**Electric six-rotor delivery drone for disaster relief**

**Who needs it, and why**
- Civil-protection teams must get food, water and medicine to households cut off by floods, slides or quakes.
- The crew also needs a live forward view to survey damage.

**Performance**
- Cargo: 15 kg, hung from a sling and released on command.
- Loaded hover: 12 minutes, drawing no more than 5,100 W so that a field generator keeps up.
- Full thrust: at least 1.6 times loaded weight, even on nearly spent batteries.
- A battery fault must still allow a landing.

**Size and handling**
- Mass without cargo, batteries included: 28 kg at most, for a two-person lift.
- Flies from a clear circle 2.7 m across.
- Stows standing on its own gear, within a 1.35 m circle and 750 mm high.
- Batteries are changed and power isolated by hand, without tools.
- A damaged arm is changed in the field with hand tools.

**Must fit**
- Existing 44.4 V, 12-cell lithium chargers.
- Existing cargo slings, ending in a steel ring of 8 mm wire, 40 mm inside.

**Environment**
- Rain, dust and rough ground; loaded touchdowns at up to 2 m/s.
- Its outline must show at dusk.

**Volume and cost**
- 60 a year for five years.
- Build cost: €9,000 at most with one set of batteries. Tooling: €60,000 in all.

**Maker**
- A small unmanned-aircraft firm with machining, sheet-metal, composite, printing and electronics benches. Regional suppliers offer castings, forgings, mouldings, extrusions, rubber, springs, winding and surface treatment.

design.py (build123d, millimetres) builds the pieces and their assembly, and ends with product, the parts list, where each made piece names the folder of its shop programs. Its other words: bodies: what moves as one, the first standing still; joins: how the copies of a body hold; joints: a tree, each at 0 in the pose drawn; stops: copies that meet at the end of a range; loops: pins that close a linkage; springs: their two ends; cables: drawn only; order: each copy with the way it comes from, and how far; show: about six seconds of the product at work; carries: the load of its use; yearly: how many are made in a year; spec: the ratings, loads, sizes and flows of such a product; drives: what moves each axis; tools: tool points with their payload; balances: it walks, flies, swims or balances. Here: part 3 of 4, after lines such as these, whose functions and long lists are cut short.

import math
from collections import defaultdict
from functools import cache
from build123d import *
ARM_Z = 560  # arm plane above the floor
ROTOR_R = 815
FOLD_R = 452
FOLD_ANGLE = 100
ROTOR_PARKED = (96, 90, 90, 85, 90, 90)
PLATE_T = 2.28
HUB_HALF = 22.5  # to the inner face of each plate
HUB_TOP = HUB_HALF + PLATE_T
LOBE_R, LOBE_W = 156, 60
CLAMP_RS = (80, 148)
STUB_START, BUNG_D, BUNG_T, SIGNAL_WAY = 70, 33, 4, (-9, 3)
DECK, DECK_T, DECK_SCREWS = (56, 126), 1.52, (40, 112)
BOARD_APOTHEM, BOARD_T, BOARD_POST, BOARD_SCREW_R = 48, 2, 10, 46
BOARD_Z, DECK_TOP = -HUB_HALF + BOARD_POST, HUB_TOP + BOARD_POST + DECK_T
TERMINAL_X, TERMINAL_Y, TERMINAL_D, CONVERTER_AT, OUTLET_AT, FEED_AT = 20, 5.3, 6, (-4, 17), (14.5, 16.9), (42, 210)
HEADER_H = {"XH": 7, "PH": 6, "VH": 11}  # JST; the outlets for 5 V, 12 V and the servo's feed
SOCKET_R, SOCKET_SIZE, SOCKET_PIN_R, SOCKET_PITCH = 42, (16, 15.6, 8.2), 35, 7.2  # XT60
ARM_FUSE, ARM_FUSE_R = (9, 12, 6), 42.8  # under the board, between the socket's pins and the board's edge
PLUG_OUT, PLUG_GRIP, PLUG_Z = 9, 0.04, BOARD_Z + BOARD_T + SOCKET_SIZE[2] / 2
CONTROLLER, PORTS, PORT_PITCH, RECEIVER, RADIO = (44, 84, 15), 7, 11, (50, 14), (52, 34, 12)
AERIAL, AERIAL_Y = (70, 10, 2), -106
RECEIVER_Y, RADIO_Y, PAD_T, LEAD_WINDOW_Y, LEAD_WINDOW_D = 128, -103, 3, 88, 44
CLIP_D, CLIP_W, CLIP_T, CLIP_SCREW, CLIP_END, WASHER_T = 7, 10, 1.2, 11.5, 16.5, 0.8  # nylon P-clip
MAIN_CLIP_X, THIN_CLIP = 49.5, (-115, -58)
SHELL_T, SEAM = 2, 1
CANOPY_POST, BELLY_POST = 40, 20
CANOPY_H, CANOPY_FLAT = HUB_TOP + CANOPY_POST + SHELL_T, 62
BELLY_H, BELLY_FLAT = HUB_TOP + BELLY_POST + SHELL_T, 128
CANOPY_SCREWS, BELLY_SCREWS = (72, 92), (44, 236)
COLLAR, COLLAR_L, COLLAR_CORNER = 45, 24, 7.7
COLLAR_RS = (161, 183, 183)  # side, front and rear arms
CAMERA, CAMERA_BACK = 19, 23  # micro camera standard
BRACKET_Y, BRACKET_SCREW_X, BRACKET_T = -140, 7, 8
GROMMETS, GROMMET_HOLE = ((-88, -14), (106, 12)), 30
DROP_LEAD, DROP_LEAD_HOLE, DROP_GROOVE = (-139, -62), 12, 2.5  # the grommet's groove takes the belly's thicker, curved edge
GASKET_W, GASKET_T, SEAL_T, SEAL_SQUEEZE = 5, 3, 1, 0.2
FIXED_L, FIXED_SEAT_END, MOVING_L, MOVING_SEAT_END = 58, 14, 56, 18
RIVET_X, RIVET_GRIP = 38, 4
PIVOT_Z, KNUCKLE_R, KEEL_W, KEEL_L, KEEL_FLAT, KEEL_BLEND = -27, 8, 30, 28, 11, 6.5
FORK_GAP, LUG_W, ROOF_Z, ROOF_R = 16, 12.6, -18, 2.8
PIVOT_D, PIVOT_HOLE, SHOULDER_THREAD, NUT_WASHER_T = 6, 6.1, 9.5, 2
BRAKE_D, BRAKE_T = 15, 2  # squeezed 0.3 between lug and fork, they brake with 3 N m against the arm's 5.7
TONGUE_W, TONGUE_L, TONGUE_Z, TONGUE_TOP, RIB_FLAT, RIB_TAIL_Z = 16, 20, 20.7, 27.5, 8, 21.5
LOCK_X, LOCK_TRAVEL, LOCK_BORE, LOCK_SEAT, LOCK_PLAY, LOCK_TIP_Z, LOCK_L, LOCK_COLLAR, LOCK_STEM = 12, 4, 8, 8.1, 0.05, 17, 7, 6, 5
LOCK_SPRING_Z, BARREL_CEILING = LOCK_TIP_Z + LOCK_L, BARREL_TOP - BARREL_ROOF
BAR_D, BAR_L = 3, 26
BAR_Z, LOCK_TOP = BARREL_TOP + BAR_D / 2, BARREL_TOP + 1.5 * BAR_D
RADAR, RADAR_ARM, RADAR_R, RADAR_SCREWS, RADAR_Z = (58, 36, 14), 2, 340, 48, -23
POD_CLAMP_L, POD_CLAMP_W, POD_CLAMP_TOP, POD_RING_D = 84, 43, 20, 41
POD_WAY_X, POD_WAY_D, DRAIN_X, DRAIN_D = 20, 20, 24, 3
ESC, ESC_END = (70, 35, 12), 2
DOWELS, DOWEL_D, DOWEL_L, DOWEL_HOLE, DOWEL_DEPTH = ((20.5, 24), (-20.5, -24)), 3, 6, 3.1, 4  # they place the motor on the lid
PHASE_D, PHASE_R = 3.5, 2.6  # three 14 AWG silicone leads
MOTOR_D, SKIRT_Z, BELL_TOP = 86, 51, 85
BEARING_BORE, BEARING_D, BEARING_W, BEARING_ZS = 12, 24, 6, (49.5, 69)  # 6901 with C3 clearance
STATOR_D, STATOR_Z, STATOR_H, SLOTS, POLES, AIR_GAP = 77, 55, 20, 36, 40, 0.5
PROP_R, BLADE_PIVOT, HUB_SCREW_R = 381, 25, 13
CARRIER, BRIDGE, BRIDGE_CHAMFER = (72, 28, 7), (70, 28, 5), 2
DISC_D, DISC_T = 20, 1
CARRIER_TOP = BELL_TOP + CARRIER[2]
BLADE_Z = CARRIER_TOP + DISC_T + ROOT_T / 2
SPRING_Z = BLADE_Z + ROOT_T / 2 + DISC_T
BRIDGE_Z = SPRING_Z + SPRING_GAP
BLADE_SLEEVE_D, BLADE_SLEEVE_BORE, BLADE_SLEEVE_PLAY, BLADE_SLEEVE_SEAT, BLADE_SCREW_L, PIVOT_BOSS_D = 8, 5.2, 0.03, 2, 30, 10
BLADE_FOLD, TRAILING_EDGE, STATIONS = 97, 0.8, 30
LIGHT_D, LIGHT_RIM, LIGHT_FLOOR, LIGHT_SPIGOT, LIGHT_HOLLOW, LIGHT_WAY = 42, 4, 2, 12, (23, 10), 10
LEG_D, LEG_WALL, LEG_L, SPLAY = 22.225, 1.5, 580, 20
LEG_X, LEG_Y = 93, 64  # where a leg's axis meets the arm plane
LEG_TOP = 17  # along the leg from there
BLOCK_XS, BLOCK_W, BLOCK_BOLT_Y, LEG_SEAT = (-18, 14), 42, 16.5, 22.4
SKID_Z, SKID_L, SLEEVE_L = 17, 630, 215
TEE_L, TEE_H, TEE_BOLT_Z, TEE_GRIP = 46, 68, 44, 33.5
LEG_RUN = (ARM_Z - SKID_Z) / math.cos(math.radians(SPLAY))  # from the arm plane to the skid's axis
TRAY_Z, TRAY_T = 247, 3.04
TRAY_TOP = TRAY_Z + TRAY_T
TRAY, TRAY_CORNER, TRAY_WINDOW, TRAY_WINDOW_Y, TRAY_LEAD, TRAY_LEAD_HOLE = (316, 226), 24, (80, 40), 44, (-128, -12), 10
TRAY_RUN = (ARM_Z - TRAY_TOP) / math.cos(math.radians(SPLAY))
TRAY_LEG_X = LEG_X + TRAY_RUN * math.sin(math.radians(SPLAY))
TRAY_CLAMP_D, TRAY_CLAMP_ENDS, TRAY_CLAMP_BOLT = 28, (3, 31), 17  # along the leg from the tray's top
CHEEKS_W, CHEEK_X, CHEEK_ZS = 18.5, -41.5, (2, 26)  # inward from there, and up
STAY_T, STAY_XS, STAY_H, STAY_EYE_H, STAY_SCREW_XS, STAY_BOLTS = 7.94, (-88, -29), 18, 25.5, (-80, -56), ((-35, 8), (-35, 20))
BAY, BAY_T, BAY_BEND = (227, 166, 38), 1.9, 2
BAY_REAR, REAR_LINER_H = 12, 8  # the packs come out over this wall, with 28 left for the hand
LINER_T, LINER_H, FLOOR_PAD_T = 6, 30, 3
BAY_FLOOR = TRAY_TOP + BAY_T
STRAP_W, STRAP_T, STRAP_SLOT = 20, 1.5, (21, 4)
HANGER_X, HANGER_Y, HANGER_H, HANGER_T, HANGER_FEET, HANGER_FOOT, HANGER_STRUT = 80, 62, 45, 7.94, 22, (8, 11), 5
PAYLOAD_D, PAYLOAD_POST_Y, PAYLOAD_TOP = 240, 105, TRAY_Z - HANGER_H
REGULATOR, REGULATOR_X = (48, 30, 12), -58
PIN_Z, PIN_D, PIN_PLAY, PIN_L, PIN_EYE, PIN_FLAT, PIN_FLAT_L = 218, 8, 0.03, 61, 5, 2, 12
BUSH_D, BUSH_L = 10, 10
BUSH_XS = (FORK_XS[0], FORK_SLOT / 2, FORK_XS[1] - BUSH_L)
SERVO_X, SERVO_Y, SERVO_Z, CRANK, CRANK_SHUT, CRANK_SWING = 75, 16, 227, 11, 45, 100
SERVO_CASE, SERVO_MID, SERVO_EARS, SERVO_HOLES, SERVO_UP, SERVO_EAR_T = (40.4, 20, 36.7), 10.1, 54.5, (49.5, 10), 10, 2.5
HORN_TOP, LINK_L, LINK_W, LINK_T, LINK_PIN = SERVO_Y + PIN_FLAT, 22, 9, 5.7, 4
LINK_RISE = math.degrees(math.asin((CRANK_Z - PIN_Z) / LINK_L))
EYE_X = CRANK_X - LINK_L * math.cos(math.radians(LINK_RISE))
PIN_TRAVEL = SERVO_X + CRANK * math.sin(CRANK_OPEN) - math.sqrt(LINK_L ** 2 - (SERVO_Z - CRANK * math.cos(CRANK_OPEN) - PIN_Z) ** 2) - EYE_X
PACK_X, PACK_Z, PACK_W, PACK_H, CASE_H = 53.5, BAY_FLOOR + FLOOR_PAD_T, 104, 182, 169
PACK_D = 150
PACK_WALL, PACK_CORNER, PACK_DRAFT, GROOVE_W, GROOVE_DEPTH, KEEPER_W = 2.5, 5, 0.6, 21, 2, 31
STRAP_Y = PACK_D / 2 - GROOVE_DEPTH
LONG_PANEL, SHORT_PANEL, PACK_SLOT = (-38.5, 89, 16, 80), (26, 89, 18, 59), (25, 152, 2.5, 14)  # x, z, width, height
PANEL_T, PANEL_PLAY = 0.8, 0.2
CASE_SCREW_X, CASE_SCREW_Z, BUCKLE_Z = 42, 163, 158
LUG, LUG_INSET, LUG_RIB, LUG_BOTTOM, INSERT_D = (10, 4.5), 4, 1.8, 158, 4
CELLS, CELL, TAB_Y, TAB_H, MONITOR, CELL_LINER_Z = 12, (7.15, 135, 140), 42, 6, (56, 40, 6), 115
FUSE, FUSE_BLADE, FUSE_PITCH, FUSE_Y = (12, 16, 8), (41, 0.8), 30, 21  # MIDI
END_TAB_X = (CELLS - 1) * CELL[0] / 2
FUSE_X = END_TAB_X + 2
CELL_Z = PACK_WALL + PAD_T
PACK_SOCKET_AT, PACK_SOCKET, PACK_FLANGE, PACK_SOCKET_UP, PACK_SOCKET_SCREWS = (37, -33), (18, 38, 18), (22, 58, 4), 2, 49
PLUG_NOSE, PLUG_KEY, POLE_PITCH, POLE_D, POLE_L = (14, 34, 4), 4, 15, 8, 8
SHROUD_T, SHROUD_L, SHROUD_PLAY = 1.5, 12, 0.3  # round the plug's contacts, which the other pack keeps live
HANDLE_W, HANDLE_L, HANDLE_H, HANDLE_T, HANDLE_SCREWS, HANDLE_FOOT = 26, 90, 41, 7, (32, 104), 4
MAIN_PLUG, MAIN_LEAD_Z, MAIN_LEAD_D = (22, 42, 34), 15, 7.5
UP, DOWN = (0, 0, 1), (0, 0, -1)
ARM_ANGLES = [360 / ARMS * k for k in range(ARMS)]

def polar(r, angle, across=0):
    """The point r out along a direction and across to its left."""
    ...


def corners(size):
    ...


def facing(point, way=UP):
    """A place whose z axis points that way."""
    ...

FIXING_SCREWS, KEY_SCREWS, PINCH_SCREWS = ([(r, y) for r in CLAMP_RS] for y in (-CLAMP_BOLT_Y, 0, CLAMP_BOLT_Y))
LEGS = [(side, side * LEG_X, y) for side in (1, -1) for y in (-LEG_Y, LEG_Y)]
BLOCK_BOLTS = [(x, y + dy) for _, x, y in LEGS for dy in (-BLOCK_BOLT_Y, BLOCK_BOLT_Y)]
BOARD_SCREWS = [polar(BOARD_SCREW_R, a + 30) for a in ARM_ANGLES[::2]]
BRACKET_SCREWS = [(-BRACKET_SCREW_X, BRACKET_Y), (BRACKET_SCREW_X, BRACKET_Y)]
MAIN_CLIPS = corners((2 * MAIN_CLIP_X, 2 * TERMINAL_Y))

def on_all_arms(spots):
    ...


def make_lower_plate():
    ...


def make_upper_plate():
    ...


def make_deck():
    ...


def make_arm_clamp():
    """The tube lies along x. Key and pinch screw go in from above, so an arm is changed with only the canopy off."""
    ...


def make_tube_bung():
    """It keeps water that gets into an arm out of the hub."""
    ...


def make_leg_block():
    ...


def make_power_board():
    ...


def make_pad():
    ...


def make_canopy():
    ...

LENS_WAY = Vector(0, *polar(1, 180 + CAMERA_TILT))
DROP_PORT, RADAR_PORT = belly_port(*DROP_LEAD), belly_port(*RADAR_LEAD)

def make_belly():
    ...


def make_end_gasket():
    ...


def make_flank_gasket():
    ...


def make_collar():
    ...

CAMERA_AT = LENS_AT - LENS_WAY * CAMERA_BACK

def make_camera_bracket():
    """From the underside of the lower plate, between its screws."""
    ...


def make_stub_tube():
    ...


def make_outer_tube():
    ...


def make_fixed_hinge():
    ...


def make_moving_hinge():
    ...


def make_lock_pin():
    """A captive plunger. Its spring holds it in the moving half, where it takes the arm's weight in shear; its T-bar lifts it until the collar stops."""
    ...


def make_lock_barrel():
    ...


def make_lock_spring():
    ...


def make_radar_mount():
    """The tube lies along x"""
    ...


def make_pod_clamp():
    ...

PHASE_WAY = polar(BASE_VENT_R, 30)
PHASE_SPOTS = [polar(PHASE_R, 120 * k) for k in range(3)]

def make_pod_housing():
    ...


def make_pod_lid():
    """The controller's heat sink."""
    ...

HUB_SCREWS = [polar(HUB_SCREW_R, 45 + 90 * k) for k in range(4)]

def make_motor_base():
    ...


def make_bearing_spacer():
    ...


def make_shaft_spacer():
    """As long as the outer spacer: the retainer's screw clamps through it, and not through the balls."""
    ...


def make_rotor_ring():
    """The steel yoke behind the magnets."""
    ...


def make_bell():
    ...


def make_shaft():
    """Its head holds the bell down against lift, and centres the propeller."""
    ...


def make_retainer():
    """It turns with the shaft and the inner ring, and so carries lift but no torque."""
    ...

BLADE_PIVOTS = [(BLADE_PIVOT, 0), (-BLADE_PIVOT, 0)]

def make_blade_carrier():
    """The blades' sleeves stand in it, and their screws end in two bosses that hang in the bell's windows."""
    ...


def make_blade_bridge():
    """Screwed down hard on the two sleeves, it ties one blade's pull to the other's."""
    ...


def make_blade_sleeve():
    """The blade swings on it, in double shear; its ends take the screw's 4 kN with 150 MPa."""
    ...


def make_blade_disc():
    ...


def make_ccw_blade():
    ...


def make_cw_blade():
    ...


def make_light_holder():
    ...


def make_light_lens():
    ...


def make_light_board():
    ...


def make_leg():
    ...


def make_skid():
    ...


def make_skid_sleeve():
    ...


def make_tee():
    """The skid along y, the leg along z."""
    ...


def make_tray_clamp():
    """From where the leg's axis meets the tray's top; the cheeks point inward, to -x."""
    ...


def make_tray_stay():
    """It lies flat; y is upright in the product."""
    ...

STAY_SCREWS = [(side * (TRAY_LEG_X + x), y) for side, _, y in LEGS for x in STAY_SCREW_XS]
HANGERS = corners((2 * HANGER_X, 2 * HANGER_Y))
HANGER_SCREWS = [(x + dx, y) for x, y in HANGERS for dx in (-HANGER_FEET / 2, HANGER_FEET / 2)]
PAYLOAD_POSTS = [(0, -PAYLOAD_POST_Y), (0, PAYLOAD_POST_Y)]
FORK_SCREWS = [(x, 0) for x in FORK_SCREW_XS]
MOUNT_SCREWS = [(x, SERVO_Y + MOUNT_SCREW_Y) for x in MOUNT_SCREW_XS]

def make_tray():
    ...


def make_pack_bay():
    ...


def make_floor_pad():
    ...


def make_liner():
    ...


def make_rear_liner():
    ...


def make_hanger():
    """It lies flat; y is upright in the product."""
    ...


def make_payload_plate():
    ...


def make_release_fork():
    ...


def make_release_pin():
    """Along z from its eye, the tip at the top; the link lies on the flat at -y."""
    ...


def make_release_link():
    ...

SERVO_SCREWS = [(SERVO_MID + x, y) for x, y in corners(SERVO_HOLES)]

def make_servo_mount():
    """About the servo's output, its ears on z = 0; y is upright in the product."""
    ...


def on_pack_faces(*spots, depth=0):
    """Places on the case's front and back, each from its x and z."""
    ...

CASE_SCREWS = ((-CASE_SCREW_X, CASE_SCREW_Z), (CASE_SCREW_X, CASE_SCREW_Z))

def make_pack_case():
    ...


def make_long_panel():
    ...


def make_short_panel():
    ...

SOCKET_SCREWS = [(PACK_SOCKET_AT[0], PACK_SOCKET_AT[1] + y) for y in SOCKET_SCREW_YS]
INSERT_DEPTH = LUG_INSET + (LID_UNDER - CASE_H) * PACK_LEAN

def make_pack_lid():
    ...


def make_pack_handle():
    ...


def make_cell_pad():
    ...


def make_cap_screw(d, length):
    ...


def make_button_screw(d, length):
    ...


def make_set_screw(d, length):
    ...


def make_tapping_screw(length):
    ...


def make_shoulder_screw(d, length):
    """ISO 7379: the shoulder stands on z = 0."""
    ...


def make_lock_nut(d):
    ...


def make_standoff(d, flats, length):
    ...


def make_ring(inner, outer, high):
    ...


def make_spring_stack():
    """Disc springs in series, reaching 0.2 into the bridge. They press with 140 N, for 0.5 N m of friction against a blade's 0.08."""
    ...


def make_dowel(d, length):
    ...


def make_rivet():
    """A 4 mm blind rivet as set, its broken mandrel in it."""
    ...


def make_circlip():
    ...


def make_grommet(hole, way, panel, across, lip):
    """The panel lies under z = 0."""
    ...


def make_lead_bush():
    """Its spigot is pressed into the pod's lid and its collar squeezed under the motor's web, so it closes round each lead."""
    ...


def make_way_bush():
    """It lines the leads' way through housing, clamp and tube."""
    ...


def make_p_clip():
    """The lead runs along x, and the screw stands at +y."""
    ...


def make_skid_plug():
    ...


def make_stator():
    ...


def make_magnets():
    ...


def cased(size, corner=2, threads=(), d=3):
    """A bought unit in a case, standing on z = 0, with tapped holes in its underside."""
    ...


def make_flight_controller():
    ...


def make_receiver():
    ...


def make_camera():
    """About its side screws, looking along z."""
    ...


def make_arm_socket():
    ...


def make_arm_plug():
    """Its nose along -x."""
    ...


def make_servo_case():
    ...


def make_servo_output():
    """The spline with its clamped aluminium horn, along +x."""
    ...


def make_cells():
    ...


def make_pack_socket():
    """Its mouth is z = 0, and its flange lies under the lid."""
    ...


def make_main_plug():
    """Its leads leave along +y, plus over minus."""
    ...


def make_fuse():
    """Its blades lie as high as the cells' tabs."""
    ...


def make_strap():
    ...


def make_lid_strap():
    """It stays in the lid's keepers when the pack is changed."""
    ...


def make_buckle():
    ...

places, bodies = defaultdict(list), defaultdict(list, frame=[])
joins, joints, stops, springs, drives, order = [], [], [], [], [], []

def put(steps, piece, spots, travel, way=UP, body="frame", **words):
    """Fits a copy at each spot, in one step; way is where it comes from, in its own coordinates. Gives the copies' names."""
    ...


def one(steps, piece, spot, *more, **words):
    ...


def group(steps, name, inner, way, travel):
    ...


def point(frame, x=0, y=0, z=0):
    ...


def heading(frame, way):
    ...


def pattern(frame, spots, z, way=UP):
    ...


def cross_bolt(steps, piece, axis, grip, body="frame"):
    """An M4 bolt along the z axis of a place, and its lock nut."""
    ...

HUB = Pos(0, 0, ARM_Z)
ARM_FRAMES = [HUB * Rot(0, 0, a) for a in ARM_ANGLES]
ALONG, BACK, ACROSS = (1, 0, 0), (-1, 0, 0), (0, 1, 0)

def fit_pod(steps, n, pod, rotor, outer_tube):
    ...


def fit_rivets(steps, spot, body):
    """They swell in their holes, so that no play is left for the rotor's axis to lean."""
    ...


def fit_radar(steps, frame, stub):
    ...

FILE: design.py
def fit_lock(steps, n, fold, fixed):
    lock, spot, plunger = f"lock {n}", fold * Pos(LOCK_X, 0, 0), []
    barrel = one(plunger, "Lock barrel", spot, 10)
    spring = one(plunger, "Lock spring", spot * Pos(0, 0, LOCK_SPRING_Z), 15, DOWN)
    pin = one(plunger, "Lock pin", spot, 20, DOWN, lock)
    bar = one(plunger, "Lock bar", spot * facing((-BAR_L / 2, 0, BAR_Z), ALONG), BAR_L, body=lock)
    group(steps, f"plunger {n}", plunger, UP, 15)
    joins.extend([[barrel, fixed, "press"], [bar, pin, "press"]])
    joints.append({"name": lock, "type": "slide", "on": "frame", "moves": lock, "at": point(spot, z=TONGUE_TOP), "axis": list(UP), "range": [0, LOCK_TRAVEL]})
    stops.extend([{"joint": lock, "at": 0, "between": [bar, barrel]}, {"joint": lock, "at": LOCK_TRAVEL, "between": [pin, barrel]}])
    springs.append({"copy": spring, "from": ["frame", point(spot, z=BARREL_CEILING)], "to": [lock, point(spot, z=LOCK_SPRING_Z)]})
    return pin


def fit_arm(n, frame):
    """The steps of one whole arm, built on the bench."""
    arm, steps, lug = f"arm {n}", [], []
    fold, pod = frame * Pos(FOLD_R, 0, 0), frame * Pos(ROTOR_R, 0, 0)
    stub = one(steps, "Stub tube", frame * Pos(STUB_START, 0, 0), 40)
    collar_r = COLLAR_RS[(n - 1) % 3]
    collar = one(steps, "Collar", frame * Location((collar_r, 0, 0), (0, 90, 0)), collar_r - STUB_START + COLLAR_L + 5, DOWN)
    if n == RADAR_ARM:
        fit_radar(steps, frame, stub)
    fixed = one(steps, "Fixed hinge", fold, FIXED_L, ALONG)
    fit_rivets(steps, fold * Pos(-RIVET_X, 0, 0), "frame")
    moving = one(lug, "Moving hinge", fold, 10, body=arm)
    pivot = fold * facing((0, 0, PIVOT_Z), ACROSS)
    for side in (1, -1):
        joins.append([one(lug, "Friction washer", pivot * facing((0, 0, side * LUG_W / 2), (0, 0, side)), 15, body=arm), moving, "glue"])
    group(steps, f"lug {n}", lug, heading(fold, ALONG), 35)
    one(steps, "Fold pivot", pivot * Pos(0, 0, -KEEL_W / 2), 50)
    one(steps, "Nut washer", pivot * facing((0, 0, -KEEL_W / 2), DOWN), 15)
    one(steps, "Lock nut M5", pivot * facing((0, 0, -KEEL_W / 2 - NUT_WASHER_T), DOWN), 15)
    pin = fit_lock(steps, n, fold, fixed)
    outer = one(steps, "Outer tube", fold * Pos(MOVING_SEAT_END, 0, 0), MOVING_L, ALONG, arm)
    fit_rivets(steps, fold * Pos(RIVET_X, 0, 0), arm)
    joins.extend([[collar, stub, "glue"], [fixed, stub, "glue"], [moving, outer, "glue"]])
    joints.append({"name": f"fold {n}", "type": "hinge", "on": "frame", "moves": arm, "at": point(pivot), "axis": heading(fold, ACROSS),
                   "range": [0, FOLD_ANGLE], "after": {f"lock {n}": LOCK_TRAVEL}, "holds_by": [pin, moving]})
    stops.extend({"joint": f"fold {n}", "at": a, "between": [moving, fixed]} for a in (0, FOLD_ANGLE))
    fit_pod(steps, n, pod, pod * Rot(0, 0, ROTOR_PARKED[n - 1]), outer)
    joins.append([one(steps, "Tube bung", frame * Location(Plane((STUB_START, 0, 0), x_dir=ACROSS, z_dir=ALONG)), 12, DOWN), stub, "press"])
    return steps


def fit_propeller(n, frame):
    turning, rotor = f"rotor {n}", frame * Pos(ROTOR_R, 0, 0) * Rot(0, 0, ROTOR_PARKED[n - 1])
    one(order, "Blade carrier", rotor * Pos(0, 0, BELL_TOP), 15, body=turning)
    heads = put(order, "Cap screw M4x14", pattern(rotor, HUB_SCREWS, CARRIER_TOP), 20, body=turning)
    put(order, "Blade sleeve", pattern(rotor, BLADE_PIVOTS, CARRIER_TOP - BLADE_SLEEVE_SEAT), 10, body=turning)
    put(order, "Blade disc", pattern(rotor, BLADE_PIVOTS, CARRIER_TOP), 20, body=turning)
    pivots = [rotor * Rot(0, 0, a) * Pos(BLADE_PIVOT, 0, BLADE_Z) for a in (0, 180)]
    blades = [one(order, "Ccw blade" if n % 2 else "Cw blade", at, 20, body=f"blade {n}{side}") for side, at in zip("ab", pivots)]
    discs = put(order, "Blade disc", pattern(rotor, BLADE_PIVOTS, SPRING_Z - DISC_T), 10, body=turning)
    put(order, "Spring stack", pattern(rotor, BLADE_PIVOTS, SPRING_Z), 10, body=turning)
    one(order, "Blade bridge", rotor * Pos(0, 0, BRIDGE_Z), 10, body=turning)
    put(order, "Button screw M5x30", pattern(rotor, BLADE_PIVOTS, BRIDGE_Z + BRIDGE[2]), 35, body=turning)
    for side, at, copy, disc, (left, right) in zip("ab", pivots, blades, discs, ((0, 3), (2, 1))):
        name = f"blade {n}{side}"
        joints.append({"name": name, "type": "hinge", "on": turning, "moves": name, "at": point(at), "axis": list(UP), "range": [-BLADE_FOLD, BLADE_FOLD], "holds_by": [disc, copy]})
        stops.extend({"joint": name, "at": a, "between": [copy, heads[k]]} for a, k in ((BLADE_FOLD, left), (-BLADE_FOLD, right)))


def leg_frame(side, y):
    """On a leg's axis in the arm plane: z up the leg, x outward."""
    return HUB * Pos(side * LEG_X, y, 0) * Rot(0, 0, 90 - 90 * side) * Rot(0, -SPLAY, 0)


def tray_corner(side, y):
    """On a leg's axis at the tray's top, x outward."""
    return Pos(side * TRAY_LEG_X, y, TRAY_TOP) * Rot(0, 0, 90 - 90 * side)


def fit_clip(steps, spot, under, ahead=False):
    """A P-clip at a spot on a hub plate's outer face; its bolt goes in from above, behind the lead or ahead of it."""
    side, axis = -1 if under else 1, (spot[0], spot[1] + (-CLIP_SCREW if ahead else CLIP_SCREW))
    one(steps, "P-clip", HUB * Location((*spot, side * HUB_TOP), (0, 180 * under, 180 * ahead)), 12)
    one(steps, "Washer M4", HUB * facing((*axis, side * (HUB_TOP + 2 * CLIP_T)), (0, 0, side)), 10)
    grip = PLATE_T + 2 * CLIP_T + WASHER_T
    cross_bolt(steps, "Button screw M4x12", HUB * Pos(*axis, side * (HUB_HALF + grip / 2)), grip)


def fit_hub():
    one(order, "Lower plate", HUB * Pos(0, 0, -HUB_TOP), 10)
    for spot in MAIN_CLIPS:
        fit_clip(order, spot, under=True, ahead=spot[1] < 0)
    put(order, "Belly post", pattern(HUB, corners(BELLY_SCREWS), -HUB_TOP, DOWN), 10)
    put(order, "Button screw M3x8", pattern(HUB, corners(BELLY_SCREWS), -HUB_HALF), 15)
    put(order, "Board post", pattern(HUB, BOARD_SCREWS, -HUB_HALF), 10)
    put(order, "Button screw M3x6", pattern(HUB, BOARD_SCREWS, -HUB_TOP, DOWN), 30)
    power, eye, top = [], [], []
    board = one(power, "Power board", HUB * Pos(0, 0, BOARD_Z), 10)
    sockets = put(power, "Arm socket", [f * Pos(SOCKET_R, 0, BOARD_Z + BOARD_T) for f in ARM_FRAMES], 15)
    fuses = put(power, "Arm fuse", [f * Location((ARM_FUSE_R, 0, BOARD_Z), (180, 0, 0)) for f in ARM_FRAMES], 10)
    joins.extend([s, board, "solder"] for s in sockets + fuses)
    group(order, "power board", power, UP, 20)
    put(order, "Button screw M3x6", pattern(HUB, BOARD_SCREWS, BOARD_Z + BOARD_T), 20)
    one(eye, "Camera bracket", HUB * Pos(0, BRACKET_Y, -HUB_TOP), 10)
    camera = HUB * Location(Plane(CAMERA_AT, x_dir=ALONG, z_dir=LENS_WAY))
    one(eye, "Camera", camera, 30)
    for side in (1, -1):
        one(eye, "Cap screw M2x6", camera * facing((side * (CAMERA / 2 + 3), 0, 0), (side, 0, 0)), 10)
    group(order, "camera", eye, DOWN, 30)
    put(order, "Tapping screw 3.5x9.5", pattern(HUB, BRACKET_SCREWS, -HUB_HALF), 25)
    clamps = put(order, "Arm clamp", [frame * Pos(r, 0, 0) for frame in ARM_FRAMES for r in CLAMP_RS], 30)
    put(order, "Button screw M4x10", pattern(HUB, on_all_arms(FIXING_SCREWS + PINCH_SCREWS), -HUB_TOP, DOWN), 35)
    for side, _, y in LEGS:
        one(order, "Leg block", leg_frame(side, y), 60)
    put(order, "Button screw M4x10", pattern(HUB, BLOCK_BOLTS, -HUB_TOP, DOWN), 35)
    one(top, "Upper plate", HUB * Pos(0, 0, HUB_HALF), 10)
    put(top, "Canopy post", pattern(HUB, corners(CANOPY_SCREWS), HUB_TOP), 10)
    put(top, "Button screw M3x8", pattern(HUB, corners(CANOPY_SCREWS), HUB_HALF, DOWN), 15)
    put(top, "Board post", pattern(HUB, corners(DECK_SCREWS), HUB_TOP), 10)
    put(top, "Button screw M3x6", pattern(HUB, corners(DECK_SCREWS), HUB_HALF, DOWN), 15)
    fit_clip(top, THIN_CLIP, under=False)
    group(order, "upper plate", top, UP, 80)
    put(order, "Button screw M4x10", pattern(HUB, on_all_arms(FIXING_SCREWS) + BLOCK_BOLTS, HUB_TOP), 55)
    for n, frame in enumerate(ARM_FRAMES, 1):
        group(order, f"arm {n}", fit_arm(n, frame), heading(frame, ALONG), LOBE_R - STUB_START + 10)
        put(order, "Button screw M4x10", pattern(frame, KEY_SCREWS, HUB_TOP), 55)
        put(order, "Cap screw M4x25", pattern(frame, PINCH_SCREWS, HUB_TOP), 70)
        joins.extend([clamp, f"Stub tube-{n}", "clamp"] for clamp in clamps[2 * n - 2:2 * n])
        plug = one(order, "Arm plug", frame * Pos(SOCKET_R + SOCKET_SIZE[0] / 2, 0, PLUG_Z), 8, ALONG)
        order[-1] = {"put": [plug], "path": [heading(frame, move) for move in ((8, 0, 0), (0, 0, 14), (-28, 0, 0), (0, 0, 70))]}  # down through the well
        joins.append([plug, sockets[n - 1], "press"])  # plugged in and held by its sprung contacts
    deck = one(order, "Deck", HUB * Pos(0, 0, DECK_TOP - DECK_T), 50)
    put(order, "Button screw M3x6", pattern(HUB, corners(DECK_SCREWS), DECK_TOP), 50)
    for unit, ys, z, under in (("Flight controller", (-20, 20), DECK_TOP, deck), ("Satellite receiver", (RECEIVER_Y,), HUB_TOP, "Upper plate-1"), ("Radio", (RADIO_Y,), HUB_TOP, "Upper plate-1")):
        pads = put(order, "Pad", pattern(HUB, [(0, y) for y in ys], z), 50)
        copy = one(order, unit, HUB * Pos(0, sum(ys) / len(ys), z + PAD_T), 50)
        joins.extend([pad, other, "glue"] for pad in pads for other in (under, copy))


def fit_shell_screws(spacing, height, side):
    for piece, lift in (("Sealing washer", 0), ("Button screw M3x8", SEAL_T - SEAL_SQUEEZE)):
        put(order, piece, pattern(HUB, corners(spacing), side * (height + lift), (0, 0, side)), 15)


def fit_belly():
    steps = []
    belly = one(steps, "Belly", HUB, 10)
    joins.extend([g, belly, "snap"] for g in put(steps, "Grommet", pattern(HUB, GROMMETS, -BELLY_H, DOWN), 10))
    for port in (DROP_PORT, RADAR_PORT):
        joins.append([one(steps, "Small grommet", HUB * facing(*port), 10), belly, "snap"])
    joins.append([one(steps, "Aerial", HUB * Pos(0, AERIAL_Y, SHELL_T - BELLY_H), 55), belly, "glue"])
    turns = [Rot(0, 0, 0), Rot(0, 0, 180), Rot(180, 0, 0), Rot(0, 180, 0)]
    for piece, count in (("End gasket", 2), ("Flank gasket", 4)):
        joins.extend([g, belly, "glue"] for g in put(steps, piece, [HUB * Pos(0, 0, GASKET_T / 2 - SEAM) * t * Pos(0, 0, -GASKET_T / 2) for t in turns[:count]], 10))
    group(order, "belly", steps, DOWN, 60)
    fit_shell_screws(BELLY_SCREWS, BELLY_H, -1)


def fit_landing_gear():
    for side, _, y in LEGS:
        leg = leg_frame(side, y)
        one(order, "Leg", leg * Location((0, 0, LEG_TOP), (0, 90, 0)), 90, ALONG)
        one(order, "Cap screw M4x30", leg * facing((BLOCK_XS[1], 0, 0), ALONG), 34)
        one(order, "Tray clamp", tray_corner(side, y), LEG_L + TRAY_CLAMP_ENDS[1] - TRAY_RUN, heading(Rot(0, -SPLAY, 0), DOWN))
        cross_bolt(order, "Button screw M4x35", leg * facing((0, 0, TRAY_CLAMP_BOLT - TRAY_RUN), (0, side * y, 0)), TRAY_CLAMP_D + 0.4)
    for side in (1, -1):
        steps, foot = [], leg_frame(side, 0) * Pos(0, 0, -LEG_RUN)
        along_skid = Location(Plane((0, 0, 0), x_dir=ACROSS, z_dir=ALONG))
        skid = one(steps, "Skid", foot * along_skid * Pos(-SKID_L / 2, 0, 0), 30)
        for end in (1, -1):
            one(steps, "Tee", foot * Pos(0, end * LEG_Y, 0), SKID_L / 2, (0, end, 0))
            cross_bolt(steps, "Button screw M4x40", foot * facing((0, end * LEG_Y, 0), ALONG), TEE_GRIP)
            sleeve = one(steps, "Skid sleeve", foot * along_skid * Pos(end * (SKID_L - SLEEVE_L) / 2 - SLEEVE_L / 2, 0, 0), SLEEVE_L + 10, (end, 0, 0))
            joins.extend([[sleeve, skid, "glue"], [one(steps, "Skid plug", foot * facing((0, end * SKID_L / 2, 0), (0, end, 0)), 15), skid, "press"]])
        group(order, f"skid {side}", steps, heading(foot, DOWN), TEE_H)
        for end in (1, -1):
            cross_bolt(order, "Button screw M4x40", foot * facing((0, end * LEG_Y, TEE_BOLT_Z), ALONG), TEE_GRIP)


FLOOR = Location()
SERVO = Location(Plane((SERVO_X, SERVO_Y, SERVO_Z), x_dir=ALONG, z_dir=(0, -1, 0)))

def fit_tray():
    steps, bushed, release, payload = [], [], [], []
    tray = one(steps, "Tray", Pos(0, 0, TRAY_Z), 10)
    joins.append([one(steps, "Tray grommet", Pos(*TRAY_LEAD, TRAY_TOP), 10), tray, "snap"])
    bay = one(steps, "Pack bay", Pos(0, 0, TRAY_TOP), 10)
    put(steps, "Tray stay", [tray_corner(side, y) * Location((0, STAY_T / 2, 0), (90, 0, 0)) for side, _, y in LEGS], 45, ACROSS)
    put(steps, "Button screw M4x10", pattern(FLOOR, STAY_SCREWS, TRAY_Z, DOWN), 15)
    fork = one(bushed, "Release fork", Pos(0, 0, PIN_Z), 10)
    for x in BUSH_XS:
        joins.append([one(bushed, "Release bush", facing((x, 0, PIN_Z), ALONG), 30, UP if x > 0 else DOWN), fork, "press"])
    group(steps, "fork", bushed, DOWN, 10)
    put(steps, "Button screw M4x12", pattern(FLOOR, FORK_SCREWS, BAY_FLOOR), 55)
    one(steps, "Release pin", Location((EYE_X, 0, PIN_Z), (0, -90, 0)), 50, DOWN, "release pin")
    one(release, "Servo mount", SERVO, 10)
    case = one(release, "Servo case", SERVO, 35)
    output = one([], "Servo output", SERVO * Rot(0, 0, -90 - CRANK_SHUT), 35, body="crank")
    release[-1]["put"].append(output)
    put(release, "Tapping screw 3.5x13", pattern(SERVO, SERVO_SCREWS, SERVO_EAR_T), 30)
    group(steps, "servo", release, DOWN, 50)
    put(steps, "Tapping screw 3.5x13", pattern(FLOOR, MOUNT_SCREWS, BAY_FLOOR), 55)
    link = Location(Plane((EYE_X, -PIN_FLAT, PIN_Z), x_dir=ALONG, z_dir=(0, -1, 0))) * Rot(0, 0, LINK_RISE)
    one(steps, "Release link", link * Pos(0, 0, 0.15), 20, body="link")
    one(steps, "Link pivot", link, 25, body="release pin")
    one(steps, "Link pivot", link * Pos(LINK_L, 0, 0), 25, body="crank")
    put(steps, "Hanger", [Location((x, y + HANGER_T / 2, TRAY_Z - HANGER_H / 2), (90, 0, 0)) for x, y in HANGERS], 10, (0, -1, 0))
    put(steps, "Button screw M3x10", pattern(FLOOR, HANGER_SCREWS, BAY_FLOOR), 55)
    put(steps, "Payload post", pattern(FLOOR, PAYLOAD_POSTS, TRAY_Z, DOWN), 10)
    put(steps, "Button screw M4x8", pattern(FLOOR, PAYLOAD_POSTS, TRAY_TOP), 55)
    plate = one(payload, "Payload plate", Pos(0, 0, PAYLOAD_TOP - PLATE_T), 10)
    joins.append([one(payload, "Servo regulator", Pos(REGULATOR_X, 0, PAYLOAD_TOP), 10), plate, "glue"])
    group(steps, "payload plate", payload, DOWN, 25)
    put(steps, "Button screw M3x8", pattern(FLOOR, HANGER_SCREWS, PAYLOAD_TOP - PLATE_T, DOWN), 15)
    put(steps, "Button screw M4x8", pattern(FLOOR, PAYLOAD_POSTS, PAYLOAD_TOP - PLATE_T, DOWN), 15)
    foam = [one(steps, "Floor pad", Pos(0, 0, BAY_FLOOR), 45)]
    for k in range(4):
        piece, z = ("Rear liner", BAY_REAR - REAR_LINER_H / 2) if k == 1 else ("Liner", BAY[2] - LINER_H / 2 - 2)
        wall = Rot(0, 0, 90 * k) * Location(Plane((BAY[k % 2] / 2 - BAY_T, 0, TRAY_TOP + z), x_dir=ACROSS, z_dir=BACK))
        foam.append(one(steps, piece, wall, 40))
        steps[-1]["from"] = list(UP)
    joins.extend([f, bay, "glue"] for f in foam)
    group(order, "tray", steps, DOWN, 110)
    for side, _, y in LEGS:
        for x, z in STAY_BOLTS:
            cross_bolt(order, "Button screw M4x25", tray_corner(side, y) * facing((x, 0, z), (0, side * y, 0)), CHEEKS_W)
    joints.extend([{"name": "release", "type": "hinge", "on": "frame", "moves": "crank", "at": point(SERVO), "axis": [0, -1, 0], "range": [0, CRANK_SWING]},
                   {"name": "link", "type": "hinge", "on": "crank", "moves": "link", "at": point(link, LINK_L), "axis": [0, -1, 0]},
                   {"name": "release pin", "type": "slide", "on": "frame", "moves": "release pin", "at": [EYE_X, 0, PIN_Z], "axis": list(ALONG), "range": [0, PIN_TRAVEL]}])
    drives.append({"joint": "release", "by": [case, output], "rated": 1, "peak": 3.2, "speed": 330, "brake": False})


PACKS = [Rot(0, 0, turn) * Pos(PACK_X, 0, PACK_Z) for turn in (180, 0)]
PACK_MOUTH = Pos(*PACK_SOCKET_AT, PACK_H + PACK_SOCKET_UP)


def fit_pack_lid(steps, n, pack):
    """The socket is wired to the cells before it is screwed under the lid."""
    top = []
    lid = one(top, "Pack lid", pack, 10)
    for spot in on_pack_faces(*CASE_SCREWS, depth=INSERT_DEPTH):
        joins.append([one(top, "Insert", pack * spot, 12), lid, "press"])
    one(top, "Pack handle", pack * Pos(0, 0, PACK_H), 10)
    put(top, "Tapping screw 3.5x13", pattern(pack, corners(HANDLE_SCREWS), PACK_H + HANDLE_FOOT), 55)
    socket = one(top, "Pack socket", pack * PACK_MOUTH, 30, DOWN)
    put(top, "Button screw M3x6", pattern(pack, SOCKET_SCREWS, PACK_H), 50)
    group(steps, f"pack lid {n}", top, UP, 20)
    for spot in on_pack_faces(*CASE_SCREWS):
        one(steps, "Button screw M3x8", pack * spot, 15)
    joins.append([one(steps, "Lid strap", pack, 10, in_place="threaded"), lid, "tie"])
    for turn in (0, 180):
        one(steps, "Buckle", pack * Rot(0, 0, turn) * Location((0, -STRAP_Y - STRAP_T, BUCKLE_Z), (90, 0, 0)), 20)
    return socket


def fit_packs():
    for n, pack in enumerate(PACKS, 1):
        steps, stack = [], []
        case = one(steps, "Pack case", pack, 10)
        for piece, size in (("Long panel", LONG_PANEL), ("Short panel", SHORT_PANEL)):
            joins.extend([one(steps, piece, pack * spot, 10), case, "glue"] for spot in on_pack_faces(size[:2], depth=PANEL_T))
        pad = one(steps, "Cell pad", pack * Pos(0, 0, PACK_WALL), PACK_H)
        cells = one(stack, "Cells", pack * Pos(0, 0, CELL_Z), 10)
        monitor = one(stack, "Pack monitor", pack * Pos(0, 0, CELL_Z + CELL[2]), 20)
        fuse = one(stack, "Fuse", pack * Pos(FUSE_X, FUSE_Y, CELL_Z + CELL[2]), 20)
        cheeks = [one(stack, "Liner", pack * Location(Plane((side * CELLS * CELL[0] / 2, 0, CELL_LINER_Z), x_dir=ACROSS, z_dir=(side, 0, 0))), 10) for side in (1, -1)]
        ends = [one(stack, "Pad", pack * facing((0, side * CELL[1] / 2, CELL_LINER_Z), (0, side, 0)), 10) for side in (1, -1)]
        group(steps, f"cells {n}", stack, UP, PACK_H)
        socket = fit_pack_lid(steps, n, pack)
        order.extend([{"group": f"pack {n}", "steps": steps}, {"put": [f"@pack {n}"], "path": [[0, 0, TRAY_TOP + BAY_REAR + 1 - PACK_Z], [0, 2 * PACK_D, 0]]}])
        joins.append([one(order, "Strap", pack, 10, in_place="threaded"), case, "tie"])  # drawn tight in both buckles
        joins.extend([[pad, case, "glue"], [cells, pad, "glue"], [fuse, cells, "solder"], *([c, cells, "glue"] for c in (monitor, *cheeks, *ends))])
        joins.append([one(order, "Main plug", pack * PACK_MOUTH, PLUG_NOSE[2] + SHROUD_L + 4), socket, "press"])  # plugged in and latched


fit_hub()
fit_belly()
fit_landing_gear()
fit_tray()
fit_packs()
one(order, "Canopy", HUB, 80)
fit_shell_screws(CANOPY_SCREWS, CANOPY_H, 1)
for number, arm_frame in enumerate(ARM_FRAMES, 1):
    fit_propeller(number, arm_frame)


# =============================================================== Leads
def lead(d, colour, *stations):
    """stations: (body, frame, point, direction)"""
    return {"d": d, "finish": f"{colour} rubber", "through": [[body, point(frame, *at), heading(frame, Vector(way).normalized())] for body, frame, at, way in stations]}


SLEEVE_Z = -7  # the leads' way through the fold


def through_fold(n, frame, y, z):
    return [("frame", frame, (FOLD_R - 24, y, z), ALONG), (f"arm {n}", frame, (FOLD_R + 30, y, z), ALONG)]


def along_arm(frame, phase):
    """Three loose turns in the stub tube pay out what the fold takes up, and let the pod's lid be lifted."""
    start, lay, radius, run = CLAMP_RS[1] - 30, 90, 10.5, []
    for k in range(13):
        a = 90 * k + phase - 90
        run.append(("frame", frame, (start + k * lay / 4, *polar(radius, a)), (lay / (2 * math.pi) * (3 if k in (0, 12) else 1), *polar(radius, a + 90))))
    return run


def arm_leads(n, frame):
    arm, pod, leads = f"arm {n}", frame * Pos(ROTOR_R, 0, 0), []
    plug_r, past_bung, x = SOCKET_R + SOCKET_SIZE[0] / 2 + PLUG_OUT, STUB_START + BUNG_T + 2, POD_WAY_X + 3
    into_pod = lambda y: [(arm, pod, at, way) for at, way in (((-10, y, -6), ALONG), ((x - 17, y, -5), ALONG), ((x, y, 12), UP), ((x - 17, y, 29.5), BACK), ((ESC_END, y, 29.5), BACK))]
    for side, colour in ((1, "red"), (-1, "black")):
        leads.append(lead(5, colour, *[("frame", frame, (r, side * SOCKET_PITCH / 2, PLUG_Z), ALONG) for r in (plug_r, past_bung)],
                          *along_arm(frame, side * 22), *through_fold(n, frame, side * 2.7, SLEEVE_Z), *into_pod(side * 2.7)))
    side = 1 if abs(frame.orientation.Z) < 90 else -1
    port_y = 2 * PORT_PITCH * round(math.sin(math.radians(ARM_ANGLES[n - 1])))
    leads.append(lead(3, "white", ("frame", HUB, (side * PORT_X, port_y, PORT_Z), (side, 0, 0)), ("frame", HUB, (side * 33.5, port_y, HUB_HALF), DOWN),
                      *[("frame", frame, (r, *SIGNAL_WAY), ALONG) for r in (STUB_START - 8, past_bung)], *along_arm(frame, -60), *through_fold(n, frame, 0, SLEEVE_Z + 3.1), *into_pod(-6.8)))
    leads.append({**lead(11.5, "black", *through_fold(n, frame, 0, SLEEVE_Z)), "finish": "black fabric"})  # a stiff braided sleeve guides all three back past the butt faces
    for (dx, dy), z, colour in zip(PHASE_SPOTS, (27.8, 30.5, 30.5), ("yellow", "blue", "orange")):
        u, v = PHASE_WAY[0] + dx, PHASE_WAY[1] + dy
        leads.append(lead(PHASE_D, colour, (arm, pod, (ESC_END, v, z), ALONG), (arm, pod, (u - 11, v, z), ALONG), (arm, pod, (u, v, z + 11), UP), (arm, pod, (u, v, STATOR_Z - 3), UP)))
    leads.append(lead(2, "black", (arm, pod, (ESC_END, 6.5, 29), ALONG), (arm, pod, (POD_WAY_X - 9, 6.5, 29), ALONG), (arm, pod, (POD_WAY_X, 6.5, 19), DOWN),
                      (arm, pod, (POD_WAY_X + 14, 1, 0), ALONG), (arm, pod, (POD_CLAMP_L / 2 + LIGHT_FLOOR, 0, 0), ALONG)))
    return leads


PORT_X, PORT_Z, BELLY_FLOOR, CLIP_Z = CONTROLLER[0] / 2 - 3, DECK_TOP + PAD_T + CONTROLLER[2] / 2, 1 - BELLY_H, HUB_TOP + CLIP_T + CLIP_D / 2


def in_hub(d, colour, *stations):
    return lead(d, colour, *[("frame", HUB, tuple(at), tuple(way)) for at, way in stations])


def from_rear_window(dx):
    """Up through the lower plate and the well to the flight controller's last port."""
    y = PORTS // 2 * PORT_PITCH + dx / 2
    return [((dx + 2, LEAD_WINDOW_Y - 4, -HUB_TOP), (-0.3, -1, 1)), ((dx + 2, 56, 6), (0.2, -1, 0.5)), ((32 - dx, y, 20), (0.5, -0.1, 1)), ((34 - dx, y, PORT_Z - 9), UP), ((PORT_X, y, PORT_Z), BACK)]


def main_leads():
    """Plus and minus of each pack lie side by side all the way, so that their fields cancel at the compass. They pass the belly before their contacts click into the plug."""
    x, y = PACK_X + PACK_SOCKET_AT[0], PACK_SOCKET_AT[1] + MAIN_PLUG[1] / 2
    z, (left, right), ahead, leads = PACK_Z + PACK_H + PACK_SOCKET_UP + MAIN_LEAD_Z - ARM_Z, GROMMETS, (0, -1, 0), []
    runs = {-1: [((-x, -y, z), ahead, UP), ((-x - 7, -16, z + 29), UP, ACROSS), ((*left, BELLY_FLOOR), (0.6, 0.05, 0.8), ACROSS)],  # point, direction, and the way from minus to plus
            1: [((x, y, z), ACROSS, UP), ((x + 28, 15, z + 2), (1, 0, 0.1), (0, -0.7, 0.7)), ((x + 56, 15, z + 26), UP, ahead), ((x + 38, 14, z + 49), (-1, 0, 0.3), ahead),
                ((right[0] + 2, right[1], BELLY_FLOOR), (-0.8, -0.1, 0.6), ahead), ((CLAMP_RS[0], 4, BELLY_FLOOR + 11), (-1, -0.2, 0.2), ahead)]}
    beside = lambda run, by: [(Vector(at) + Vector(across) * by, way) for at, way, across in run]
    for side, run in runs.items():
        for pole, colour in ((1, "#8c1c28"), (-1, "#1c2050")):
            lane = -side * pole * TERMINAL_Y
            leads.append(in_hub(MAIN_LEAD_D, colour, *beside(run, pole * (MAIN_LEAD_D / 2 + 0.1)), *[((side * (MAIN_CLIP_X + dx), lane, -CLIP_Z), (-side, 0, 0)) for dx in (CLIP_W / 2, 2 - CLIP_W)],
                                ((side * TERMINAL_X, lane, BOARD_Z), (-side / 4, 0, 1))))
    leads.append(in_hub(2.5, "black", *beside(runs[1][:-1], -MAIN_LEAD_D - 1.5), ((76, 40, BELLY_FLOOR + 7), (-1, 1, 0)), ((28, LEAD_WINDOW_Y, BELLY_FLOOR + 7), (-1, 0.3, 0)), *from_rear_window(-3)))  # the packs' monitors
    for dy, colour in ((0, "white"), (2.2, "#c0485c")):
        leads.append(in_hub(2, colour, ((3 - x - 3 * dy, -y, z + 10), ahead), ((-x - 12, -26, z - 8 + 3 * dy), BACK), ((dy - x - 23, -28, z + 11), (0.2, 0, 1)),
                            ((left[0] - 3 + dy, left[1] - 9, BELLY_FLOOR), (0.2, 0, 1)), ((-72, dy - 36, BELLY_FLOOR + 7), ahead), ((-74, dy - 92, BELLY_FLOOR + 6), (-1, -1, 0)),
                            ((-118, dy - 92, BELLY_FLOOR + 8), (-1, 0.3, 0.3)), ((DROP_LEAD[0] + 4, dy - 77, -HUB_TOP), UP), ((DROP_LEAD[0] + 4, dy - 77, HUB_TOP - 3), UP),
                            ((THIN_CLIP[0] - 3, THIN_CLIP[1] - 1.1 + dy, CLIP_Z + 1.6), ALONG), ((-PORT_X, dy - 3 * PORT_PITCH, PORT_Z + 1), ALONG)))
    return leads


def hub_leads():
    ahead, plugged, leads = (0, -1, 0), {series: BOARD_Z + BOARD_T + high for series, high in HEADER_H.items()}, []
    for side, series in ((1, "XH"), (-1, "PH")):  # 5 V and 12 V
        leads.append(in_hub(3, "red", ((side * OUTLET_AT[0], side * OUTLET_AT[1], plugged[series]), UP), ((side * 36, PORT_PITCH, HUB_HALF), UP), ((side * PORT_X, PORT_PITCH, PORT_Z), (-side, 0, 0))))
    unit_z = HUB_TOP + PAD_T + 7
    leads.append(in_hub(3, "black", ((0, CONTROLLER[1] / 2, PORT_Z), ACROSS), ((0, RECEIVER_Y - RECEIVER[0] / 2, unit_z), ACROSS)))
    leads.append(in_hub(3, "black", ((0, -CONTROLLER[1] / 2, PORT_Z), ahead), ((0, RADIO_Y + RADIO[1] / 2, unit_z), ahead)))
    leads.append(in_hub(2, "black", ((20, RADIO_Y - RADIO[1] / 2, unit_z), ahead), ((28, -158, 14), DOWN), ((30, -158, -20), DOWN), ((30, AERIAL_Y - AERIAL[1] / 2, BELLY_FLOOR + 2.2), ACROSS)))
    leads.append(in_hub(2.5, "yellow", (CAMERA_AT - LENS_WAY * (CAMERA / 2 - 0.5) + Vector(0, -2, 7), (0, 1, 0.3)), ((0, -95, -8), ACROSS), ((0, -50, 8), (0, 1, 0.4)), ((30, -14, 16), (0.6, 0.2, 1)),
                        ((34, -PORT_PITCH, PORT_Z - 8), UP), ((PORT_X, -PORT_PITCH, PORT_Z), BACK)))
    under_arm = lambda r, z: ((*polar(r, ARM_ANGLES[RADAR_ARM - 1]), z), (*polar(-1, ARM_ANGLES[RADAR_ARM - 1]), 0))
    leads.append(in_hub(2.5, "black", under_arm(RADAR_R - RADAR[1] / 2, RADAR_Z - 6), under_arm(RADAR_R - 60, -19), under_arm(245, -19), (RADAR_PORT[0] + RADAR_PORT[1] * 3, Vector(under_arm(0, 0)[1]) - RADAR_PORT[1]),
                        under_arm(160, -31), ((30, 98, BELLY_FLOOR + 10), (-1, -0.6, 0)), *from_rear_window(0)))
    plate_z = PAYLOAD_TOP + REGULATOR[2] / 2 - ARM_Z
    for dy, start in ((1.4, [((*polar(*FEED_AT), plugged["VH"]), UP), ((-42, -23, HUB_HALF), (-0.3, -0.1, 1)), ((-62, -34, CLIP_Z + 2), (-1, -0.4, 0))]),  # the servo regulator's feed, and its pulse
                      (-1.4, [((-PORT_X, -PORT_PITCH, PORT_Z), BACK)])):
        leads.append(in_hub(2.5, "black", *start, ((THIN_CLIP[0], THIN_CLIP[1] + dy, CLIP_Z - 0.8), BACK), ((DROP_LEAD[0] - 4, DROP_LEAD[1] - 2 + dy, HUB_TOP + 1), (-0.4, 0, -1)),
                            ((DROP_LEAD[0] - 4, DROP_LEAD[1] - 2 + dy, 2 - HUB_TOP), (0.3, 0, -1)), (DROP_PORT[0] + Vector(0, dy, 0), DROP_PORT[1]), ((DROP_LEAD[0] + 4, dy - 36, -120), (0, 0.2, -1)),
                            ((TRAY_LEAD[0], TRAY_LEAD[1] + dy, TRAY_TOP - ARM_Z), DOWN), ((TRAY_LEAD[0] + 20, dy - 6, plate_z + 3), ALONG), ((REGULATOR_X - REGULATOR[0] / 2, dy, plate_z), ALONG)))
    leads.append(in_hub(2.5, "black", ((REGULATOR_X + REGULATOR[0] / 2, 10, plate_z), (1, 0.5, 0)), *[((x, SERVO_Y + 22, SERVO_Z - ARM_Z), ALONG) for x in (0, SERVO_X - SERVO_MID)]))
    return leads


def pack_leads(pack):
    """Plus from the fuse and minus from the end cell's tab, each in a loop that lets the lid be laid aside; the balance lead to the monitor, and its signal to the socket."""
    tabs, low, high = CELL_Z + CELL[2] + TAB_H, CASE_H - 11, CASE_H
    x, y = PACK_SOCKET_AT[0] - PACK_SOCKET[0] / 2, PACK_SOCKET_AT[1]
    run = lambda d, colour, *stations: lead(d, colour, *[("frame", pack, at, way) for at, way in stations])
    return [run(6.5, "red", ((FUSE_X, FUSE_Y - FUSE_PITCH / 2 - 2, tabs + FUSE_BLADE[1]), (-1, 0.2, 0.5)), ((-10, 14, low), BACK), ((-30, -6, low + 3), (0, -1, 0.1)), ((-10, y + POLE_PITCH / 2, high - 3), ALONG),
                ((x, y + POLE_PITCH / 2, high), ALONG)),
            run(6.5, "black", ((-END_TAB_X, TAB_Y, tabs), (0, -1, 0.5)), ((-END_TAB_X, -14, low + 3), (0, -1, 0)), ((-13, y - POLE_PITCH / 2, high - 5), ALONG), ((x, y - POLE_PITCH / 2, high), ALONG)),
            run(3, "white", ((CELL[0] / 2, 12 - TAB_Y, tabs - 3), ACROSS), ((CELL[0] / 2, -MONITOR[1] / 2, tabs - 3), ACROSS)),
            run(2.5, "white", ((-20, 0, tabs), (1, 0, 1)), ((0, 30, high - 2), (1, 1, 0)), ((PACK_SOCKET_AT[0], 24, high), (0, -1, 0)), ((PACK_SOCKET_AT[0], y + PACK_SOCKET[1] / 2, high), (0, -1, 0)))]


def copies(piece, shape):
    return [at * shape for at in places[piece]]


if __name__ == "__main__":
    assembly = Compound(children=[
        *copies("Lower plate", make_lower_plate()),  # Lower plate
        *copies("Upper plate", make_upper_plate()),  # Upper plate
        *copies("Deck", make_deck()),  # Deck
        *copies("Arm clamp", make_arm_clamp()),  # Arm clamp
        *copies("Tube bung", make_tube_bung()),  # Tube bung
        *copies("Leg block", make_leg_block()),  # Leg block
        *copies("Power board", make_power_board()),  # Power board
        *copies("Pad", make_pad()),  # Pad
        *copies("Canopy", make_canopy()),  # Canopy
        *copies("Belly", make_belly()),  # Belly
        *copies("End gasket", make_end_gasket()),  # End gasket
        *copies("Flank gasket", make_flank_gasket()),  # Flank gasket
        *copies("Collar", make_collar()),  # Collar
        *copies("Camera bracket", make_camera_bracket()),  # Camera bracket
        *copies("Stub tube", make_stub_tube()),  # Stub tube
        *copies("Outer tube", make_outer_tube()),  # Outer tube
        *copies("Fixed hinge", make_fixed_hinge()),  # Fixed hinge
        *copies("Moving hinge", make_moving_hinge()),  # Moving hinge
        *copies("Lock pin", make_lock_pin()),  # Lock pin
        *copies("Lock barrel", make_lock_barrel()),  # Lock barrel
        *copies("Lock spring", make_lock_spring()),  # Lock spring
        *copies("Radar mount", make_radar_mount()),  # Radar mount
        *copies("Pod clamp", make_pod_clamp()),  # Pod clamp
        *copies("Pod housing", make_pod_housing()),  # Pod housing
        *copies("Pod lid", make_pod_lid()),  # Pod lid
        *copies("Motor base", make_motor_base()),  # Motor base
        *copies("Bearing spacer", make_bearing_spacer()),  # Bearing spacer
        *copies("Shaft spacer", make_shaft_spacer()),  # Shaft spacer
        *copies("Rotor ring", make_rotor_ring()),  # Rotor ring
        *copies("Bell", make_bell()),  # Bell
        *copies("Shaft", make_shaft()),  # Shaft
        *copies("Retainer", make_retainer()),  # Retainer
        *copies("Blade carrier", make_blade_carrier()),  # Blade carrier
        *copies("Blade bridge", make_blade_bridge()),  # Blade bridge
        *copies("Blade sleeve", make_blade_sleeve()),  # Blade sleeve
        *copies("Blade disc", make_blade_disc()),  # Blade disc
        *copies("Ccw blade", make_ccw_blade()),  # Ccw blade
        *copies("Cw blade", make_cw_blade()),  # Cw blade
        *copies("Light holder", make_light_holder()),  # Light holder
        *copies("Light lens", make_light_lens()),  # Light lens
        *copies("Light board", make_light_board()),  # Light board
        *copies("Leg", make_leg()),  # Leg
        *copies("Skid", make_skid()),  # Skid
        *copies("Skid sleeve", make_skid_sleeve()),  # Skid sleeve
        *copies("Tee", make_tee()),  # Tee
        *copies("Tray clamp", make_tray_clamp()),  # Tray clamp
        *copies("Tray stay", make_tray_stay()),  # Tray stay
        *copies("Tray", make_tray()),  # Tray
        *copies("Pack bay", make_pack_bay()),  # Pack bay
        *copies("Floor pad", make_floor_pad()),  # Floor pad
        *copies("Liner", make_liner()),  # Liner
        *copies("Rear liner", make_rear_liner()),  # Rear liner
        *copies("Hanger", make_hanger()),  # Hanger
        *copies("Payload plate", make_payload_plate()),  # Payload plate
        *copies("Release fork", make_release_fork()),  # Release fork
        *copies("Release pin", make_release_pin()),  # Release pin
        *copies("Release link", make_release_link()),  # Release link
        *copies("Servo mount", make_servo_mount()),  # Servo mount
        *copies("Pack case", make_pack_case()),  # Pack case
        *copies("Long panel", make_long_panel()),  # Long panel
        *copies("Short panel", make_short_panel()),  # Short panel
        *copies("Pack lid", make_pack_lid()),  # Pack lid
        *copies("Pack handle", make_pack_handle()),  # Pack handle
        *copies("Cell pad", make_cell_pad()),  # Cell pad
        *copies("Stator", make_stator()),  # Stator
        *copies("Magnets", make_magnets()),  # Magnets
        *copies("Bearing outer ring", make_ring(16.4, BEARING_D, BEARING_W)),  # Bearing outer ring
        *copies("Bearing inner ring", make_ring(BEARING_BORE, 15.8, BEARING_W)),  # Bearing inner ring
        *copies("Circlip", make_circlip()),  # Circlip
        *copies("Speed controller", cased(ESC)),  # Speed controller
        *copies("Flight controller", make_flight_controller()),  # Flight controller
        *copies("Satellite receiver", make_receiver()),  # Satellite receiver
        *copies("Radio", cased(RADIO)),  # Radio
        *copies("Aerial", cased(AERIAL)),  # Aerial
        *copies("Camera", make_camera()),  # Camera
        *copies("Ground radar", cased(RADAR, 3, (-RADAR_SCREWS / 2, RADAR_SCREWS / 2))),  # Ground radar
        *copies("Arm socket", make_arm_socket()),  # Arm socket
        *copies("Arm fuse", cased(ARM_FUSE)),  # Arm fuse
        *copies("Arm plug", make_arm_plug()),  # Arm plug
        *copies("Servo case", make_servo_case()),  # Servo case
        *copies("Servo output", make_servo_output()),  # Servo output
        *copies("Servo regulator", cased(REGULATOR)),  # Servo regulator
        *copies("Release bush", make_ring(PIN_D, BUSH_D, BUSH_L)),  # Release bush
        *copies("Cells", make_cells()),  # Cells
        *copies("Pack monitor", cased(MONITOR)),  # Pack monitor
        *copies("Fuse", make_fuse()),  # Fuse
        *copies("Pack socket", make_pack_socket()),  # Pack socket
        *copies("Main plug", make_main_plug()),  # Main plug
        *copies("Strap", make_strap()),  # Strap
        *copies("Lid strap", make_lid_strap()),  # Lid strap
        *copies("Buckle", make_buckle()),  # Buckle
        *copies("Grommet", make_grommet(GROMMET_HOLE, 24, SHELL_T, 37, 2.2)),  # Grommet
        *copies("Small grommet", make_grommet(DROP_LEAD_HOLE, 8, DROP_GROOVE, 16, 2)),  # Small grommet
        *copies("Tray grommet", make_grommet(TRAY_LEAD_HOLE, 7, TRAY_T, 13, 1.5)),  # Tray grommet
        *copies("Sealing washer", make_ring(3, 6, SEAL_T)),  # Sealing washer
        *copies("Lead bush", make_lead_bush()),  # Lead bush
        *copies("Way bush", make_way_bush()),  # Way bush
        *copies("P-clip", make_p_clip()),  # P-clip
        *copies("Skid plug", make_skid_plug()),  # Skid plug
        *copies("Lock bar", make_dowel(BAR_D, BAR_L)),  # Lock bar
        *copies("Dowel", make_dowel(DOWEL_D, DOWEL_L)),  # Dowel
        *copies("Rivet", make_rivet()),  # Rivet
        *copies("Insert", make_ring(3, INSERT_D, -4)),  # Insert
        *copies("Friction washer", make_ring(6.4, BRAKE_D, BRAKE_T)),  # Friction washer
        *copies("Nut washer", make_ring(5.3, 15, NUT_WASHER_T)),  # Nut washer
        *copies("Spring stack", make_spring_stack()),  # Spring stack
        *copies("Washer M4", make_ring(4.3, 9, WASHER_T)),  # Washer M4
        *copies("Set screw M4x8", make_set_screw(4, 8)),  # Set screw M4x8
        *copies("Fold pivot", make_shoulder_screw(PIVOT_D, KEEL_W)),  # Fold pivot
        *copies("Link pivot", make_shoulder_screw(LINK_PIN, 6)),  # Link pivot
        *copies("Canopy post", make_standoff(3, 5.5, CANOPY_POST)),  # Canopy post
        *copies("Belly post", make_standoff(3, 5.5, BELLY_POST)),  # Belly post
        *copies("Board post", make_standoff(3, 5.5, BOARD_POST)),  # Board post
        *copies("Payload post", make_standoff(4, 7, HANGER_H)),  # Payload post
        *copies("Lock nut M4", make_lock_nut(4)),  # Lock nut M4
        *copies("Lock nut M5", make_lock_nut(5)),  # Lock nut M5
        *copies("Cap screw M2x6", make_cap_screw(2, 6)),  # Cap screw M2x6
        *copies("Cap screw M4x14", make_cap_screw(4, 14)),  # Cap screw M4x14
        *copies("Cap screw M4x20", make_cap_screw(4, 20)),  # Cap screw M4x20
        *copies("Cap screw M4x25", make_cap_screw(4, 25)),  # Cap screw M4x25
        *copies("Cap screw M4x30", make_cap_screw(4, 30)),  # Cap screw M4x30
        *copies("Cap screw M4x35", make_cap_screw(4, 35)),  # Cap screw M4x35
        *copies("Button screw M2.5x5", make_button_screw(2.5, 5)),  # Button screw M2.5x5
        *copies("Button screw M3x6", make_button_screw(3, 6)),  # Button screw M3x6
        *copies("Button screw M3x8", make_button_screw(3, 8)),  # Button screw M3x8
        *copies("Button screw M3x10", make_button_screw(3, 10)),  # Button screw M3x10
        *copies("Button screw M4x6", make_button_screw(4, 6)),  # Button screw M4x6
        *copies("Button screw M4x8", make_button_screw(4, 8)),  # Button screw M4x8
        *copies("Button screw M4x10", make_button_screw(4, 10)),  # Button screw M4x10
        *copies("Button screw M4x12", make_button_screw(4, 12)),  # Button screw M4x12
        *copies("Button screw M4x25", make_button_screw(4, 25)),  # Button screw M4x25
        *copies("Button screw M4x35", make_button_screw(4, 35)),  # Button screw M4x35
        *copies("Button screw M4x40", make_button_screw(4, 40)),  # Button screw M4x40
        *copies("Button screw M5x10", make_button_screw(5, 10)),  # Button screw M5x10
        *copies("Button screw M5x30", make_button_screw(5, BLADE_SCREW_L)),  # Button screw M5x30
        *copies("Tapping screw 3.5x9.5", make_tapping_screw(9.5)),  # Tapping screw 3.5x9.5
        *copies("Tapping screw 3.5x13", make_tapping_screw(13)),  # Tapping screw 3.5x13
    ])
